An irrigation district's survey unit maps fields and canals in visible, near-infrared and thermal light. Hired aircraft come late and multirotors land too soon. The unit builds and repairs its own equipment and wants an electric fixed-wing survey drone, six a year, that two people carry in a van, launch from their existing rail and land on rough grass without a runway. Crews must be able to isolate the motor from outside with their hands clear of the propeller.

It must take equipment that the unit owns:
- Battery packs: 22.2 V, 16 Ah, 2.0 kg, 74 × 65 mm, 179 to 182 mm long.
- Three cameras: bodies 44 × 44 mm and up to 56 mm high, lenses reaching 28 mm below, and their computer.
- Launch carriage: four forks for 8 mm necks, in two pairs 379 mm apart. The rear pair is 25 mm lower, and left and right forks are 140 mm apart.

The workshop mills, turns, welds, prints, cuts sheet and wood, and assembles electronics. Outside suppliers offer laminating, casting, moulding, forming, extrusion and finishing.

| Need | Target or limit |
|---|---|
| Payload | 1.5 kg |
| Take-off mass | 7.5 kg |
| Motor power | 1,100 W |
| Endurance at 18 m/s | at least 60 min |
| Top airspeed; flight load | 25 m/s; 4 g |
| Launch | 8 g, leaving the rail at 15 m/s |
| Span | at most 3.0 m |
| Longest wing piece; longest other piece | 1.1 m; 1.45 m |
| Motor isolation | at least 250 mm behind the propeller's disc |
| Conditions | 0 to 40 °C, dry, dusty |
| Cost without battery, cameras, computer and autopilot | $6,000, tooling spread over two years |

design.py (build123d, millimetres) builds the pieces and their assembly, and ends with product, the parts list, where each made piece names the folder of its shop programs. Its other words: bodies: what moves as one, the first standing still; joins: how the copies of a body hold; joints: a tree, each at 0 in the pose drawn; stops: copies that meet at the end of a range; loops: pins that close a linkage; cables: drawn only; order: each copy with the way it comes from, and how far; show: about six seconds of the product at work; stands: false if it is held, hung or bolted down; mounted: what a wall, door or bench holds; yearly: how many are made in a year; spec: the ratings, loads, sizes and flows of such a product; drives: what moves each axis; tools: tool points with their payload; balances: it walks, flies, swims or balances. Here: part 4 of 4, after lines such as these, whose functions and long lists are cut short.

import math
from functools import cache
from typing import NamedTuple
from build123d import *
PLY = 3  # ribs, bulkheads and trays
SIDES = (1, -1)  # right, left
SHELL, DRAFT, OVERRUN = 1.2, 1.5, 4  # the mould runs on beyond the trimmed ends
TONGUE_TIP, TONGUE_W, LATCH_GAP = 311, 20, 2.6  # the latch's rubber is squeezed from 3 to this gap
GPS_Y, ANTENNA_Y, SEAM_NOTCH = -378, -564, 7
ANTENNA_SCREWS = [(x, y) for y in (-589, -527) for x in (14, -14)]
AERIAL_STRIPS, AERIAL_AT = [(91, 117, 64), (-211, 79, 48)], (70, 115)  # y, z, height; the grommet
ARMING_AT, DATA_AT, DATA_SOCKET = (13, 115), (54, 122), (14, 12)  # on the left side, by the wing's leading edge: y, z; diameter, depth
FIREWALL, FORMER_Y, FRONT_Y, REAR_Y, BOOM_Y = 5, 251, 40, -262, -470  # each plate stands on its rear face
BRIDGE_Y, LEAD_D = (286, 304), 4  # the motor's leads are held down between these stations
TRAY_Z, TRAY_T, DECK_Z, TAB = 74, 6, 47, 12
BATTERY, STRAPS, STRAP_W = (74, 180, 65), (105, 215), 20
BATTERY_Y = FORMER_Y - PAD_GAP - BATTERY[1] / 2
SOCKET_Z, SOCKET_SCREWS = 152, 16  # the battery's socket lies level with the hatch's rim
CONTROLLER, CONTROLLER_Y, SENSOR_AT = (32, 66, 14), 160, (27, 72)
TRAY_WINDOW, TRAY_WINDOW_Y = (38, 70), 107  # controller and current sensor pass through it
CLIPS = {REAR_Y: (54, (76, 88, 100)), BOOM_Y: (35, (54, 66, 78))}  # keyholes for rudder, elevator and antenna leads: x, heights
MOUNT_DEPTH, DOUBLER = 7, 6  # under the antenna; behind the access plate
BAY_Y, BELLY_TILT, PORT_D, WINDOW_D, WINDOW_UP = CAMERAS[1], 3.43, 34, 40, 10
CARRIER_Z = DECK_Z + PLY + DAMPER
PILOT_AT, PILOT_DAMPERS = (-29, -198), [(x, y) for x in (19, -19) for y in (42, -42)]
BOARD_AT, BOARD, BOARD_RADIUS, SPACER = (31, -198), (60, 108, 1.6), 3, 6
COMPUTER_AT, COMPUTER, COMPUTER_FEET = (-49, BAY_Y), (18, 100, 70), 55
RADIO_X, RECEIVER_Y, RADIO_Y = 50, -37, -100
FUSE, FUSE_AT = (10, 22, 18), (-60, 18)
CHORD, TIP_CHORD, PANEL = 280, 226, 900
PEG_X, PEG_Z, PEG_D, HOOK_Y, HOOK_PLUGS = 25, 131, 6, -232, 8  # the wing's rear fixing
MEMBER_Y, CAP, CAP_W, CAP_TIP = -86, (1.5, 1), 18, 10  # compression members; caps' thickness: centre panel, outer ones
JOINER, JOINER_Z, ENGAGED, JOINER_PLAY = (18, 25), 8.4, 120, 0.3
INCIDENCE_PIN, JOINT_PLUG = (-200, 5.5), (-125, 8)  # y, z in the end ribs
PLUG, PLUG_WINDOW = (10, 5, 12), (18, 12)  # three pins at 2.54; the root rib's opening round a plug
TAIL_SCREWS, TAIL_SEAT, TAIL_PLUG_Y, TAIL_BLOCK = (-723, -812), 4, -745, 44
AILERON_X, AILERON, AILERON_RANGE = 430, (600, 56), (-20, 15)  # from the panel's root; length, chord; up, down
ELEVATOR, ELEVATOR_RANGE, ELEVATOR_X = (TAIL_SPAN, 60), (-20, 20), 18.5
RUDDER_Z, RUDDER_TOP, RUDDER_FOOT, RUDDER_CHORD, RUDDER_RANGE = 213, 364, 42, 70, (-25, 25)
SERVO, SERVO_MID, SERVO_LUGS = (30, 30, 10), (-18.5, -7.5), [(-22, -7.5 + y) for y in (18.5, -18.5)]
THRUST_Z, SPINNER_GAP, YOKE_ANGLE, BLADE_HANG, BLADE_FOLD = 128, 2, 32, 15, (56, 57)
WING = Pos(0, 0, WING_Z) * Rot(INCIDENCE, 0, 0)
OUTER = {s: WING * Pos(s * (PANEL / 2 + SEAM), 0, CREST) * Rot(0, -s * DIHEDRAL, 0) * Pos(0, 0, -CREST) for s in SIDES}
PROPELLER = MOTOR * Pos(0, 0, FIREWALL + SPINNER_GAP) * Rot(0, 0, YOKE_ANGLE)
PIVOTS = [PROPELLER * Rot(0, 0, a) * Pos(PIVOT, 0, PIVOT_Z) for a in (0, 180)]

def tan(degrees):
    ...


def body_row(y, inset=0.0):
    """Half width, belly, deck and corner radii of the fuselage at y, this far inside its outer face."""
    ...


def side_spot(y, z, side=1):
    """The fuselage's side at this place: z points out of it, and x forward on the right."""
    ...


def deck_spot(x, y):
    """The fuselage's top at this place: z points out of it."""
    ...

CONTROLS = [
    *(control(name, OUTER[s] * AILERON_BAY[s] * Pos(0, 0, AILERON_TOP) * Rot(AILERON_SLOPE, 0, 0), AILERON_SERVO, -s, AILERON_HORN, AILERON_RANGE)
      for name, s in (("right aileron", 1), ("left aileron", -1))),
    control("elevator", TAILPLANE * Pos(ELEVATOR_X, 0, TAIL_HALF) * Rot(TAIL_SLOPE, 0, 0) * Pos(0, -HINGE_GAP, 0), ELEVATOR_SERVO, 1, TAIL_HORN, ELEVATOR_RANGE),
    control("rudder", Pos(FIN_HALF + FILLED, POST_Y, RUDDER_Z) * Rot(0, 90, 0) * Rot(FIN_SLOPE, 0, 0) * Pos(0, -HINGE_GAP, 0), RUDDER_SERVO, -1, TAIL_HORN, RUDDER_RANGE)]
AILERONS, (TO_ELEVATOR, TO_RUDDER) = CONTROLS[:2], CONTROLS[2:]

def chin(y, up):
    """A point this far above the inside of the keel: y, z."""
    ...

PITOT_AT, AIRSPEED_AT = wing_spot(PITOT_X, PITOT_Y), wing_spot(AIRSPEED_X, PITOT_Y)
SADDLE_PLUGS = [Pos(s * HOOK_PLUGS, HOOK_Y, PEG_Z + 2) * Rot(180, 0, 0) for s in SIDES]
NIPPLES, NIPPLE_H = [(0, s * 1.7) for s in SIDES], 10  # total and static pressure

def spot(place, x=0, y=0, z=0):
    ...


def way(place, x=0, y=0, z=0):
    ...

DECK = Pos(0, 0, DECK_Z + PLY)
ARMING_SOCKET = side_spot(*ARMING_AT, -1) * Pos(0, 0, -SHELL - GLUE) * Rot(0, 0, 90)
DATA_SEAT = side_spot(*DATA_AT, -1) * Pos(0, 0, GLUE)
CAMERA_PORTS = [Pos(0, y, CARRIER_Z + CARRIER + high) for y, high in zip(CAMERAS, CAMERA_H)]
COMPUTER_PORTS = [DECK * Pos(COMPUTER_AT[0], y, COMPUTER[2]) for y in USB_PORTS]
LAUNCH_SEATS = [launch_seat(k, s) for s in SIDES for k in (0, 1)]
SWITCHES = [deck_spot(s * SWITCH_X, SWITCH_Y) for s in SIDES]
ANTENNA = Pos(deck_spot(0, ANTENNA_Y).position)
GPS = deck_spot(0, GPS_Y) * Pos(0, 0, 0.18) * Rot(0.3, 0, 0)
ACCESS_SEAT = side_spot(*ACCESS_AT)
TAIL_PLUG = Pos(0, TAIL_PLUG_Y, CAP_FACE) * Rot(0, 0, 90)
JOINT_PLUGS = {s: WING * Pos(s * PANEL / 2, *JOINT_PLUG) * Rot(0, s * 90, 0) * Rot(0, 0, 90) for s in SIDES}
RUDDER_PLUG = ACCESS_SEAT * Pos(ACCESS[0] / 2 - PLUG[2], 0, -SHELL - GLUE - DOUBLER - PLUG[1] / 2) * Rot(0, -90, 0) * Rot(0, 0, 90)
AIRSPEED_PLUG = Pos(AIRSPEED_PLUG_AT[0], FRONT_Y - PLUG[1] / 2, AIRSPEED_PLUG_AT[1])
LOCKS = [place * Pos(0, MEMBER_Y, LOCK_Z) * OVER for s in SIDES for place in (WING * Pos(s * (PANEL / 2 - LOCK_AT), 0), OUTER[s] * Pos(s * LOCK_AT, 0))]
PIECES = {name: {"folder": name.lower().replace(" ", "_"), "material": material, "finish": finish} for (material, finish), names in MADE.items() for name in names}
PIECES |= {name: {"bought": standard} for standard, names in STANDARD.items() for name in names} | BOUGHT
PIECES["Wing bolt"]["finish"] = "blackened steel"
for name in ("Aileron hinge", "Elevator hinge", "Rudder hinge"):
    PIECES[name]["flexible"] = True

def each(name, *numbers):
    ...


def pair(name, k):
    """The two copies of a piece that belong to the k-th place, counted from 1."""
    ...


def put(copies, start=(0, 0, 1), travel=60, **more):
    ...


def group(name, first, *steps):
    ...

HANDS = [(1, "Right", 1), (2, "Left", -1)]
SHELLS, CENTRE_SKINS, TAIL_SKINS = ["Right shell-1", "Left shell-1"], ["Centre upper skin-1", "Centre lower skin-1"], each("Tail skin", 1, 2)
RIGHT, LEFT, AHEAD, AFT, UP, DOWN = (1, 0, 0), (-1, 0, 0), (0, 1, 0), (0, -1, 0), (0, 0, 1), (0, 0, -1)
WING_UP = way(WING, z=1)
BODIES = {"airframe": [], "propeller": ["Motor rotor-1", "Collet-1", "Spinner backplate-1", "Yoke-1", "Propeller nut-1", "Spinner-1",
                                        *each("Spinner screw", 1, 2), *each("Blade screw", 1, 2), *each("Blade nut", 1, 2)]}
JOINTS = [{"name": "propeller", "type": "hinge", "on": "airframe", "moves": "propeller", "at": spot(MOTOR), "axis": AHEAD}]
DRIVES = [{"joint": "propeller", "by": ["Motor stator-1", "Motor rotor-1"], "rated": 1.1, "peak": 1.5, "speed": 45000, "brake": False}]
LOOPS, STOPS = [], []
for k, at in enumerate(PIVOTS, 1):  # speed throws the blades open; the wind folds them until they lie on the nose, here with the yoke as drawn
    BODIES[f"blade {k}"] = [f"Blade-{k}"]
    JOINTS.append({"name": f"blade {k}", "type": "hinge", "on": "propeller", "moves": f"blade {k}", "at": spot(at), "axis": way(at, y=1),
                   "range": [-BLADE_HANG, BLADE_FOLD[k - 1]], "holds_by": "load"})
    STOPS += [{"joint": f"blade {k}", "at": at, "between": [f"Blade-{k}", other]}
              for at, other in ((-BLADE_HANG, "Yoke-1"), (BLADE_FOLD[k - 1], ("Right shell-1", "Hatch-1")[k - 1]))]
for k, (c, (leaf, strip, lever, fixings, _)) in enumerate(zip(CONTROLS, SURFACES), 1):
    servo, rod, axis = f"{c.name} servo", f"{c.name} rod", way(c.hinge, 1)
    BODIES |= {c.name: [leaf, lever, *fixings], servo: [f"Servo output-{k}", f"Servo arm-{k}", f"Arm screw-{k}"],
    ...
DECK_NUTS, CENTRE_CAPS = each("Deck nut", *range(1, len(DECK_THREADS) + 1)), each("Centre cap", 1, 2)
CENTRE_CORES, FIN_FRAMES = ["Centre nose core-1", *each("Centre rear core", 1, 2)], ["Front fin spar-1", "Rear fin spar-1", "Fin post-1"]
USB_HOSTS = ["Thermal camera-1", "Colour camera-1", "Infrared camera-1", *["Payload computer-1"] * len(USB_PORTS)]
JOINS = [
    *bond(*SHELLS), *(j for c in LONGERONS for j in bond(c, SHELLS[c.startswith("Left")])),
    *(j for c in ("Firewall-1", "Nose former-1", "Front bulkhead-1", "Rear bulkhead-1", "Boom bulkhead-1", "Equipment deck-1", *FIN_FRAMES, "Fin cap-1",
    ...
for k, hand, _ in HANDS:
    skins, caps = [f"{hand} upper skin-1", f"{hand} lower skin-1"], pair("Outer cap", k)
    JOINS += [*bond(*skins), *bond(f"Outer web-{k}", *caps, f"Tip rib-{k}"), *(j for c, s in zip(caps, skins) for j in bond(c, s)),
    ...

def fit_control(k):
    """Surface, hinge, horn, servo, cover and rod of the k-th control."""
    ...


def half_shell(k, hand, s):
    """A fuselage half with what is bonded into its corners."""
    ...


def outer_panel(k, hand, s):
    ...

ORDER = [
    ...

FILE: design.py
    group("right half", "Right shell-1", *half_shell(*HANDS[0]), put("@doubler", LEFT, 50), put("Fin servo frame-1", way(TO_RUDDER.unit, z=-1), 40)),
    put("@right half", RIGHT, 150), put(["Wear strip-1", "Tail skid-1"], DOWN, 20),
    put(each("Launch pin", 1, 2), RIGHT, 20), put(each("Launch pin", 3, 4), LEFT, 20),
    *(put(f"Antenna screw-{k}", way(deck_spot(*at), z=1), 15) for k, at in enumerate(ANTENNA_SCREWS, 1)), put("Satellite receiver-1", UP, 20),
    *fit_control(4), put("Lead plug-6", path=[way(RUDDER_PLUG, z=7), way(ACCESS_SEAT, z=30)]),
    put(["Access plate-1", "Front aerial strip-1", "Rear aerial strip-1"], RIGHT, 20), put(each("Access screw", 1, 2, 3, 4), way(ACCESS_SEAT, z=1), 15),
    put("Grommet-1", way(side_spot(*AERIAL_AT), z=1), 15),

    put(["Motor stator-1", "Motor rotor-1", *each("Motor bearing", 1, 2)], path=[[0, -90, 0], [0, 0, 120]]), put(each("Motor screw", 1, 2, 3, 4), AHEAD, 20),
    put("Motor guard-1", UP, 80), put(each("Guard screw", 1, 2), AFT, 20),
    put("Motor controller-1", path=[[0, TRAY_WINDOW_Y - CONTROLLER_Y, 0], [0, 0, 140]]),
    put("Current sensor-1", path=[[-SENSOR_AT[0], 0, 0], [0, TRAY_WINDOW_Y - SENSOR_AT[1], 0], [0, 0, 140]]),
    put("Fuse-1", path=[[0, 0, 20], [14, 0, 0], [0, 0, 130]]),
    put("Data radio-1", path=[[0, 0, 5], [0, -20, 0], [0, 0, 130]]), put("Receiver-1", UP, 130),
    put([*each("Damper", 1, 2, 3, 4), *each("Gel damper", 1, 2, 3, 4), *each("Spacer", 1, 2, 3, 4)], UP, 30),
    put("Power board-1", path=[[0, 0, 30], [-BOARD_AT[0], 0, 0], [0, 0, 90]]), put(each("Board screw", 1, 2, 3, 4), UP, 30),
    put("Autopilot tray-1", path=[[0, 0, 30], [-PILOT_AT[0], 0, 0], [0, 0, 90]]), put(each("Damper screw", 5, 6, 7, 8), UP, 30),
    put("Autopilot-1", path=[[0, 0, 30], [-PILOT_AT[0], 0, 0], [0, 0, 90]]),
    put("Payload computer-1", path=[[0, 0, 3], [14, 0, 0], [0, 0, 130]]), put(each("Computer screw", 1, 2), UP, 130),
    group("cameras", "Camera frame-1", put(["Thermal camera-1", "Colour camera-1", "Infrared camera-1"], UP, 40), put(each("Camera screw", *range(1, 7)), DOWN, 40)),
    put("@cameras", UP, 150), put(each("Damper screw", 1, 2, 3, 4), UP, 130), put(each("USB plug", *range(1, len(USB_HOSTS) + 1)), UP, 10),
    put("Wing saddle-1", WING_UP), put(each("Saddle screw", 1, 2), WING_UP, 25),

    group("tailplane", TAIL_SKINS[1], put("Tail block-1", UP, 30), put(["Tail spar-1", "Tail nose strip-1", *each("Tail web", 1, 2)], UP, 30), put(TAIL_SKINS[0], UP, 30),
          put("Servo cradle-1", UP, 20), *fit_control(3)),
    put("Lead plug-5", UP, 20), put("@tailplane", UP, 40), put(each("Tail screw", 1, 2), UP, 40), put("Antenna-1", UP, 20),

    *(group(f"{hand} end rib", f"End rib-{k}", put(f"Lead socket-{k}", way(WING, s), 25)) for k, hand, s in HANDS),
    group("wing hook", "Wing hook-1", put(each("Wing peg", 1, 2), AFT, 25), put(each("Lead socket", 3, 4), DOWN, 25), put(each("Lead plug", 3, 4), DOWN, 15)),
    group("centre wing", CENTRE_SKINS[1], *(put(f"@{hand} end rib", WING_UP) for _, hand, _ in HANDS),
          put(["Pitot block-1", CENTRE_CAPS[1]], WING_UP), put(each("Centre socket", 1, 2), WING_UP),
          put("Centre web-1", WING_UP), put(["Centre rib-1", *each("Bolt post", 1, 2)], WING_UP), put(CENTRE_CAPS[0], WING_UP),
          put(CENTRE_CORES, WING_UP), put(CENTRE_SKINS[0], WING_UP), put("@wing hook", DOWN, 30),
          put(["Pitot tube-1", "Airspeed sensor-1"], way(WING * PITOT_AT, z=-1), 20), put(each("Pitot screw", 1, 2), way(WING * PITOT_AT, z=-1), 15)),
    put("@centre wing", path=[[0, 17, 0.5], [0, 0, 90]], turn={"at": [0, REAR_Y + PLY / 2, PEG_Z], "axis": RIGHT, "angle": 3}),
    put(each("Bolt washer", 1, 2), UP, 15), put(each("Wing bolt", 1, 2), UP, 60), put("Lead plug-7", UP, 50),
    *(step for k, hand, s in HANDS for step in (
        put(f"Joiner-{k}", way(WING, s), 130), *outer_panel(k, hand, s), put(f"Lead plug-{k}", way(WING, s), 25), put(f"@{hand} panel", way(OUTER[s], s), 135),
        *(put(c, way(at, z=1), 25) for c, at in zip(pair("Lock screw", k), LOCKS[2 * k - 2:])))),

    group("rotor", "Yoke-1", *(step for k, at in enumerate(PIVOTS, 1) for step in (
        put(f"Blade-{k}", way(at, 1), 20), put(f"Blade screw-{k}", way(at, y=1), 25), put(f"Blade nut-{k}", way(at, y=-1), 15)))),
    *(put(c, AHEAD, 40) for c in ("Collet-1", "Spinner backplate-1", "@rotor", "Propeller nut-1", "Spinner-1")),
    *(put(f"Spinner screw-{k}", way(PROPELLER, y=-s), 10) for k, _, s in HANDS),

    put("Battery-1", UP, 120), put(each("Battery strap", 1, 2), in_place="tied"), put("Battery plug-1", path=[[0, 28, 0], [0, 0, 50]]),
    group("hatch", "Hatch-1", put("Hatch tongue-1", DOWN, 40), *(put(pair("Hatch guide", k), (-s, 0, 0), 20) for k, _, s in HANDS)),
    put("@hatch", path=[[0, -14, 5.5], [0, 0, 70]], turn={"at": [0, TONGUE_TIP, body_row(TONGUE_TIP, SHELL)[2]], "axis": RIGHT, "angle": -5}), put("Hatch knob-1", UP, 20),
    put("Arming plug-1", way(ARMING_SOCKET, z=1), 20)]


def cable(d, colour, *corners):
    """A lead of the airframe through these corners, each bent to a little over three diameters' radius."""
    corners = [Vector(*c) for c in corners]
    legs = [b - a for a, b in zip(corners, corners[1:])]
    through = [(corners[0], legs[0])]
    for corner, a, b in zip(corners[1:], legs, legs[1:]):
        cut = max(3.3 * d * tan(a.get_angle(b) / 2), min(a.length, b.length, 8 * d) / 3)
        through += [(corner - a.normalized() * cut, a), (corner + b.normalized() * cut, b)]
    through.append((corners[-1], legs[-1]))
    return {"d": d, "finish": f"{colour} rubber", "through": [["airframe", [round(v, 2) for v in at], [round(v, 3) for v in to.normalized()]] for at, to in through]}


POWER, SIGNAL = ("red", "black"), ("black", "red", "white")


def leads(d, colours, apart, *corners):
    """Cores that run side by side through these corners."""
    return [cable(d, colour, *(Vector(*c) + Vector(*apart) * d * (k - (len(colours) - 1) / 2) for c in corners)) for k, colour in enumerate(colours)]


def along_side(y, z, out):
    return spot(side_spot(y, z), z=out)


def lead_end(c, out=0):
    """Where a servo's lead leaves its case."""
    return spot(c.case, SERVO_MID[0] - SERVO[0] / 2 - out, SERVO_MID[1])


# Connectors on the power board, from its middle
HEADERS = {"battery": (-13, 45), "payload": (13, 45), "autopilot": (-23.5, -27), "flight switch": (-20, 36), "payload switch": (-9, 36),
           **{c.name: (-12 + 9 * k, -49) for k, c in enumerate(CONTROLS)}}


def header(name, up=0, aside=0):
    return spot(DECK * Pos(*BOARD_AT, SPACER + BOARD[2]) * Pos(HEADERS[name]), aside, 0, up)


# Supply rails
#   22.2 V, 60 A peak, all in 4 mm2: battery plus > XT90 socket > EC5 arming plug > 80 A motor controller > three phases of the motor;
#       back by the current sensor > XT90 socket > battery minus. The arming plug is the motor's stop: it goes in last and is pulled
#       first, from outside, 325 behind the propeller. In flight the controller brakes the motor, so that the blades fold.
#   22.2 V, 3.5 A: the arming socket's live pin > 7.5 A fuse > power board; back by the current sensor, which so counts every load.
#       On the board the flight and the payload branch have a 3 A fuse each, ahead of their deck switches.
#   6 V, 5 A: board, behind the flight switch > a 1.5 A resetting fuse for each of four servos of 1.2 A at stall, by the headers and lead plugs.
#   5 V, 1.5 A: board, behind the flight switch > autopilot, which feeds radio, receiver, satellite receiver, airspeed and current sensors.
#   12 V, 2 A, fused: board, behind the payload switch > payload computer, which feeds the three cameras by USB.
#   Signals: autopilot > board > servos; autopilot > motor controller; autopilot > payload computer (trigger) > data socket in the left side;
#       an eleventh of the battery's voltage, from the board's divider > autopilot, which turns for home at 21 V.
#   The flight switch cuts the servos and the autopilot, without whose signal the controller stops the motor.
ESC_Z, ASKEW = TRAY_Z - CONTROLLER[2] / 2, (0.7, 0.7, 0.7)


def clipped(k):
    """Through the k-th keyhole of the rear and the boom bulkhead."""
    return [(x, y + PLY / 2 + d, heights[k]) for y, (x, heights) in CLIPS.items() for d in (7, -7)]


def arming_pin(aside, back=0):
    return spot(ARMING_SOCKET, 0, aside, -8 - back)


def plugged(at, out=0):
    """Where a USB plug's lead leaves it."""
    return spot(at, 18 + out, 0, 4.5)


PACK_Y, PLUG_Y, SOCKET_Y = BATTERY_Y + 8, FRONT_Y + 26, FRONT_Y - 8  # where the leads leave battery, plug and socket
CABLES = [
    cable(4, "red", (-24, PACK_Y, 149.5), (-24, 145, 151), (-34, 118, 156), (-5, 86, SOCKET_Z), (-5, PLUG_Y, SOCKET_Z)),
    cable(4, "black", (-16, PACK_Y, 149.5), (-16, 148, 151), (18, 118, 156), (5, 86, SOCKET_Z), (5, PLUG_Y, SOCKET_Z)),
    cable(4, "red", (-5, SOCKET_Y, SOCKET_Z), (-5, 17, SOCKET_Z), arming_pin(5, 30), arming_pin(5)),
    cable(4, "red", arming_pin(-5), arming_pin(-5, 16), (-42, 12, 86), (-33, 27, 64), (-28, 58, 64), (-10, 105, ESC_Z), (-10, 127, ESC_Z)),
    cable(4, "black", (5, SOCKET_Y, SOCKET_Z), (5, 17, SOCKET_Z), (42, 14, 120), (42, 14, 86), (31, 27, 64), (29, 47, 65), (29, 58, ESC_Z)),
    cable(4, "black", (29, 86, ESC_Z), (29, 98, ESC_Z), (10, 115, ESC_Z), (10, 127, ESC_Z)),
    *leads(LEAD_D, ("red", "black", "blue"), RIGHT, (0, 193, ESC_Z), (0, 244, ESC_Z + 0.5), (0, *chin(272, 2.8)), (0, *chin(311, 2.6)), (0, 319, 111)),
    cable(2.5, "red", arming_pin(9), arming_pin(9, 11), (-52, 27, 94), (-60, 27, 80), spot(DECK * Pos(FUSE_AT), 0, 9, FUSE[2])),
    cable(2.5, "red", spot(DECK * Pos(FUSE_AT), 0, -9, FUSE[2]), (-61, 9, 94), (-61, -141, 94), (-10, -141, 110), header("battery", 52, 2), header("battery", 0, 2)),
    cable(2.5, "black", (23, 86, ESC_Z), (23, 96, 65), (-4, 96, 57), (-40, 80, 58), (-51, 56, 68), (-51, 30, 78), (-52, 18, 84), (-64.5, 13, 89), (-64.5, -144, 89), (-10, -144, 105),
          header("battery", 48, -2), header("battery", 0, -2)),
    *leads(1.2, SIGNAL, UP, (0, 127, ESC_Z), (0, 95, 62), (8, 44, 61), (12, 27, 55), (61.5, 27, 55), (61.5, -137, 55), (10, -137, 55), (-31, -137, 70), (-31, -162, 70)),
    *leads(1.2, SIGNAL, UP, (21, 58, ESC_Z), (16, 44, 61), (20, 31, 55), (64, 31, 55), (64, -141, 55), (10, -141, 55), (-26, -141, 73), (-26, -162, 73)),
    # each camera's lead makes a loop, so that the frame floats on its dampers
    *(lead for a, b in zip(CAMERA_PORTS, COMPUTER_PORTS) for lead in leads(1.2, SIGNAL, UP, plugged(a), plugged(a, 16), plugged(b, 16 - COMPUTER_AT[0]), plugged(b))),
    *leads(1.2, SIGNAL, UP, plugged(COMPUTER_PORTS[-1]), plugged(COMPUTER_PORTS[-1], 19), spot(DATA_SEAT, z=-55), spot(DATA_SEAT, z=-DATA_SOCKET[1])),
    *leads(2, POWER, (0.7, 0.7, 0), (-49, -105, 114), (-49, -138, 114), header("payload", 60), header("payload")),
    *leads(1.2, SIGNAL, UP, (-49, -105, 82), (-49, -135, 82), (-42, -148, 72), (-42, -162, 72)),
    *leads(1.2, ("yellow", *POWER, *["white"] * len(CONTROLS)), AHEAD, (-7, -225, 74), header("autopilot", 16.4), header("autopilot")),
    *leads(1.2, SIGNAL, UP, (50, -128.5, 74), (50, -145, 74), (-14, -145, 74), (-14, -162, 74)),
    *leads(1.2, SIGNAL, UP, (56.5, -37, 64), (62, -37, 64), (62, -134, 64), (40, -134, 64), (-20, -137, 80), (-20, -162, 74)),
    *leads(1.2, SIGNAL, ASKEW, spot(AIRSPEED_PLUG, z=-PLUG[2]), spot(AIRSPEED_PLUG, z=-26), (52, 24, 96), (62, -20, 84), (62, -133, 84), (-36, -133, 84), (-36, -148, 70), (-36, -162, 70)),
    # the sensor and its hoses stay on the wing; its lead is unplugged under the hatch
    *leads(1.2, SIGNAL, ASKEW, spot(WING * AIRSPEED_AT, 11, 0, -4), spot(WING * AIRSPEED_AT, 22, 0, -4), (50, -10, 138), (46, 20, 156), spot(AIRSPEED_PLUG, z=22), spot(AIRSPEED_PLUG, z=PLUG[2])),
    *(cable(3, "white", *(spot(WING * at, *nipple, z) for at, z in ((PITOT_AT, NIPPLE_H), (PITOT_AT, 2 * NIPPLE_H), (AIRSPEED_AT, 2 * NIPPLE_H), (AIRSPEED_AT, NIPPLE_H)))) for nipple in NIPPLES),
    cable(2, "black", (55, -25, 74), (55, -25, 104), (53, 28, 114), (50, 56, 115), along_side(*AERIAL_AT, -16), along_side(*AERIAL_AT, 10),
          along_side(35, 122, 3), along_side(-25, 125, 1.5), along_side(-125, 103, 1.5), along_side(-190, 79, 1.3), along_side(-230, 79, 1.3), along_side(-290, 81, 1.3)),
    cable(1.5, "black", along_side(75, 117, 1.2), along_side(114, 117, 1.3)),
    *(lead for at, name in zip(SWITCHES, ("payload switch", "flight switch"))
      for lead in leads(2, ("red", "red"), RIGHT, spot(at, z=-20), spot(at, z=-45), header(name, 32), header(name))),
    *leads(1.2, SIGNAL, RIGHT, spot(GPS), (0, GPS_Y, 105), (-29, -270, 90), (-29, -250, 70), (-29, -234, 70)),
    cable(2.5, "black", (RADIO_X, -115, 82), (RADIO_X, -115, 100), *clipped(2), (0, ANTENNA_Y, 78), spot(ANTENNA, z=-MOUNT_DEPTH - 9)),
    *leads(1.2, SIGNAL, RIGHT, header("rudder"), header("rudder", 18), *clipped(0), spot(RUDDER_PLUG, z=-45), spot(RUDDER_PLUG, z=-PLUG[2])),
    *leads(1.2, SIGNAL, RIGHT, spot(RUDDER_PLUG, z=PLUG[2]), spot(RUDDER_PLUG, z=30), (3, -695, 66), lead_end(TO_RUDDER, 110), lead_end(TO_RUDDER)),
    *leads(1.2, SIGNAL, RIGHT, header("elevator"), header("elevator", 30), *clipped(1), (-3, -690, 74), (-6, -738, 76), (-6.5, TAIL_PLUG_Y, 250), (0, TAIL_PLUG_Y, 320), spot(TAIL_PLUG, z=-PLUG[2])),
    *leads(1.2, SIGNAL, AHEAD, spot(TAIL_PLUG, z=PLUG[2]), spot(TAIL_PLUG, z=30), (-23, -756, 393), lead_end(TO_ELEVATOR, 8), lead_end(TO_ELEVATOR)),
    *(lead for c, at, s in zip(AILERONS, SADDLE_PLUGS, SIDES) for lead in (
        # with a loop, so that the wing can be lifted to pull the plug
        *leads(1.2, SIGNAL, RIGHT, header(c.name), header(c.name, 22 - 3 * s), (s * HOOK_PLUGS - 9, -172, 80 - 3 * s), (s * HOOK_PLUGS - 9, -172, 103), spot(at, z=30), spot(at, z=PLUG[2])),
        *leads(1.2, SIGNAL, AHEAD, spot(at, z=-PLUG[2]), spot(at, z=-19.5), spot(WING, s * HOOK_PLUGS, JOINT_PLUG[0], 2.5),
               spot(WING, s * 60, *JOINT_PLUG), spot(JOINT_PLUGS[s], z=-PLUG[2])),
        # slack in the core's channel lets the plug reach its socket before the panel is home
        *leads(1.2, SIGNAL, AHEAD, spot(JOINT_PLUGS[s], z=PLUG[2]), *(spot(OUTER[s], s * (30 + 16 * k), JOINT_PLUG[0], -4 if k % 2 else 10) for k in range(11)),
               spot(OUTER[s], s * 300, JOINT_PLUG[0], 0), lead_end(c, 22), lead_end(c))))]

product = {
    "name": "Fixed-wing survey drone",
    "yearly": 6,
    "pieces": PIECES,
    "bodies": BODIES,
    "joins": JOINS,
    "joints": JOINTS,
    "stops": STOPS,
    "loops": LOOPS,
    "drives": DRIVES,
    "tools": [{"on": "Camera frame-1", "at": [0, BAY_Y, CARRIER_Z], "payload_kg": 1.5}],  # the whole payload, of which the drawn cameras and computer are 1 kg
    "cables": CABLES,
    "order": ORDER,
    "balances": True,  # it flies
    "stands": False,
    "mounted": each("Launch pin", 1, 2, 3, 4),  # in the forks of the launcher's carriage
    "show": [{"move": {"blade 1": -BLADE_HANG, "blade 2": -BLADE_HANG, "propeller": 360}, "seconds": 0.8},
             {"move": {"propeller": 1440, "elevator": ELEVATOR_RANGE[0]}, "seconds": 1, "steady": True},
             {"move": {"propeller": 2520, "elevator": 0, "right aileron": AILERON_RANGE[0], "left aileron": AILERON_RANGE[1], "rudder": RUDDER_RANGE[0]}, "seconds": 1.1, "steady": True},
             {"move": {"propeller": 3600, "right aileron": AILERON_RANGE[1], "left aileron": AILERON_RANGE[0], "rudder": RUDDER_RANGE[1]}, "seconds": 1.3, "steady": True},
             {"move": {"propeller": 4320, "right aileron": 0, "left aileron": 0, "rudder": 0, "elevator": ELEVATOR_RANGE[1]}, "seconds": 1},
             {"move": {"blade 1": BLADE_FOLD[0] - 2, "blade 2": BLADE_FOLD[1] - 2, "elevator": 0}, "seconds": 0.8}],
    "spec": {"grams": 7500, "size": [3 * PANEL, 1295, 410], "volts": 22.2, "watts": 1100,
             # An outer panel's lift at 4 g, the battery's and half the aircraft's inertia in a launch at 8 g, and the air on the elevator at 25 m/s
             "loads": [{"on": "Outer web-1", "newtons": 85, "way": UP, "at": spot(OUTER[1], 410, MEMBER_Y, JOINER_Z)},
                       {"on": "Battery stop-1", "newtons": 160, "way": AFT, "at": [0, BATTERY_Y - BATTERY[1] / 2, TRAY_Z + 1.5 * TRAY_T]},
                       {"on": "Right front block-1", "newtons": 325, "way": AFT, "at": spot(LAUNCH_SEATS[0], z=-6)},
                       {"joint": "elevator", "newton_metres": 0.25}]},
}
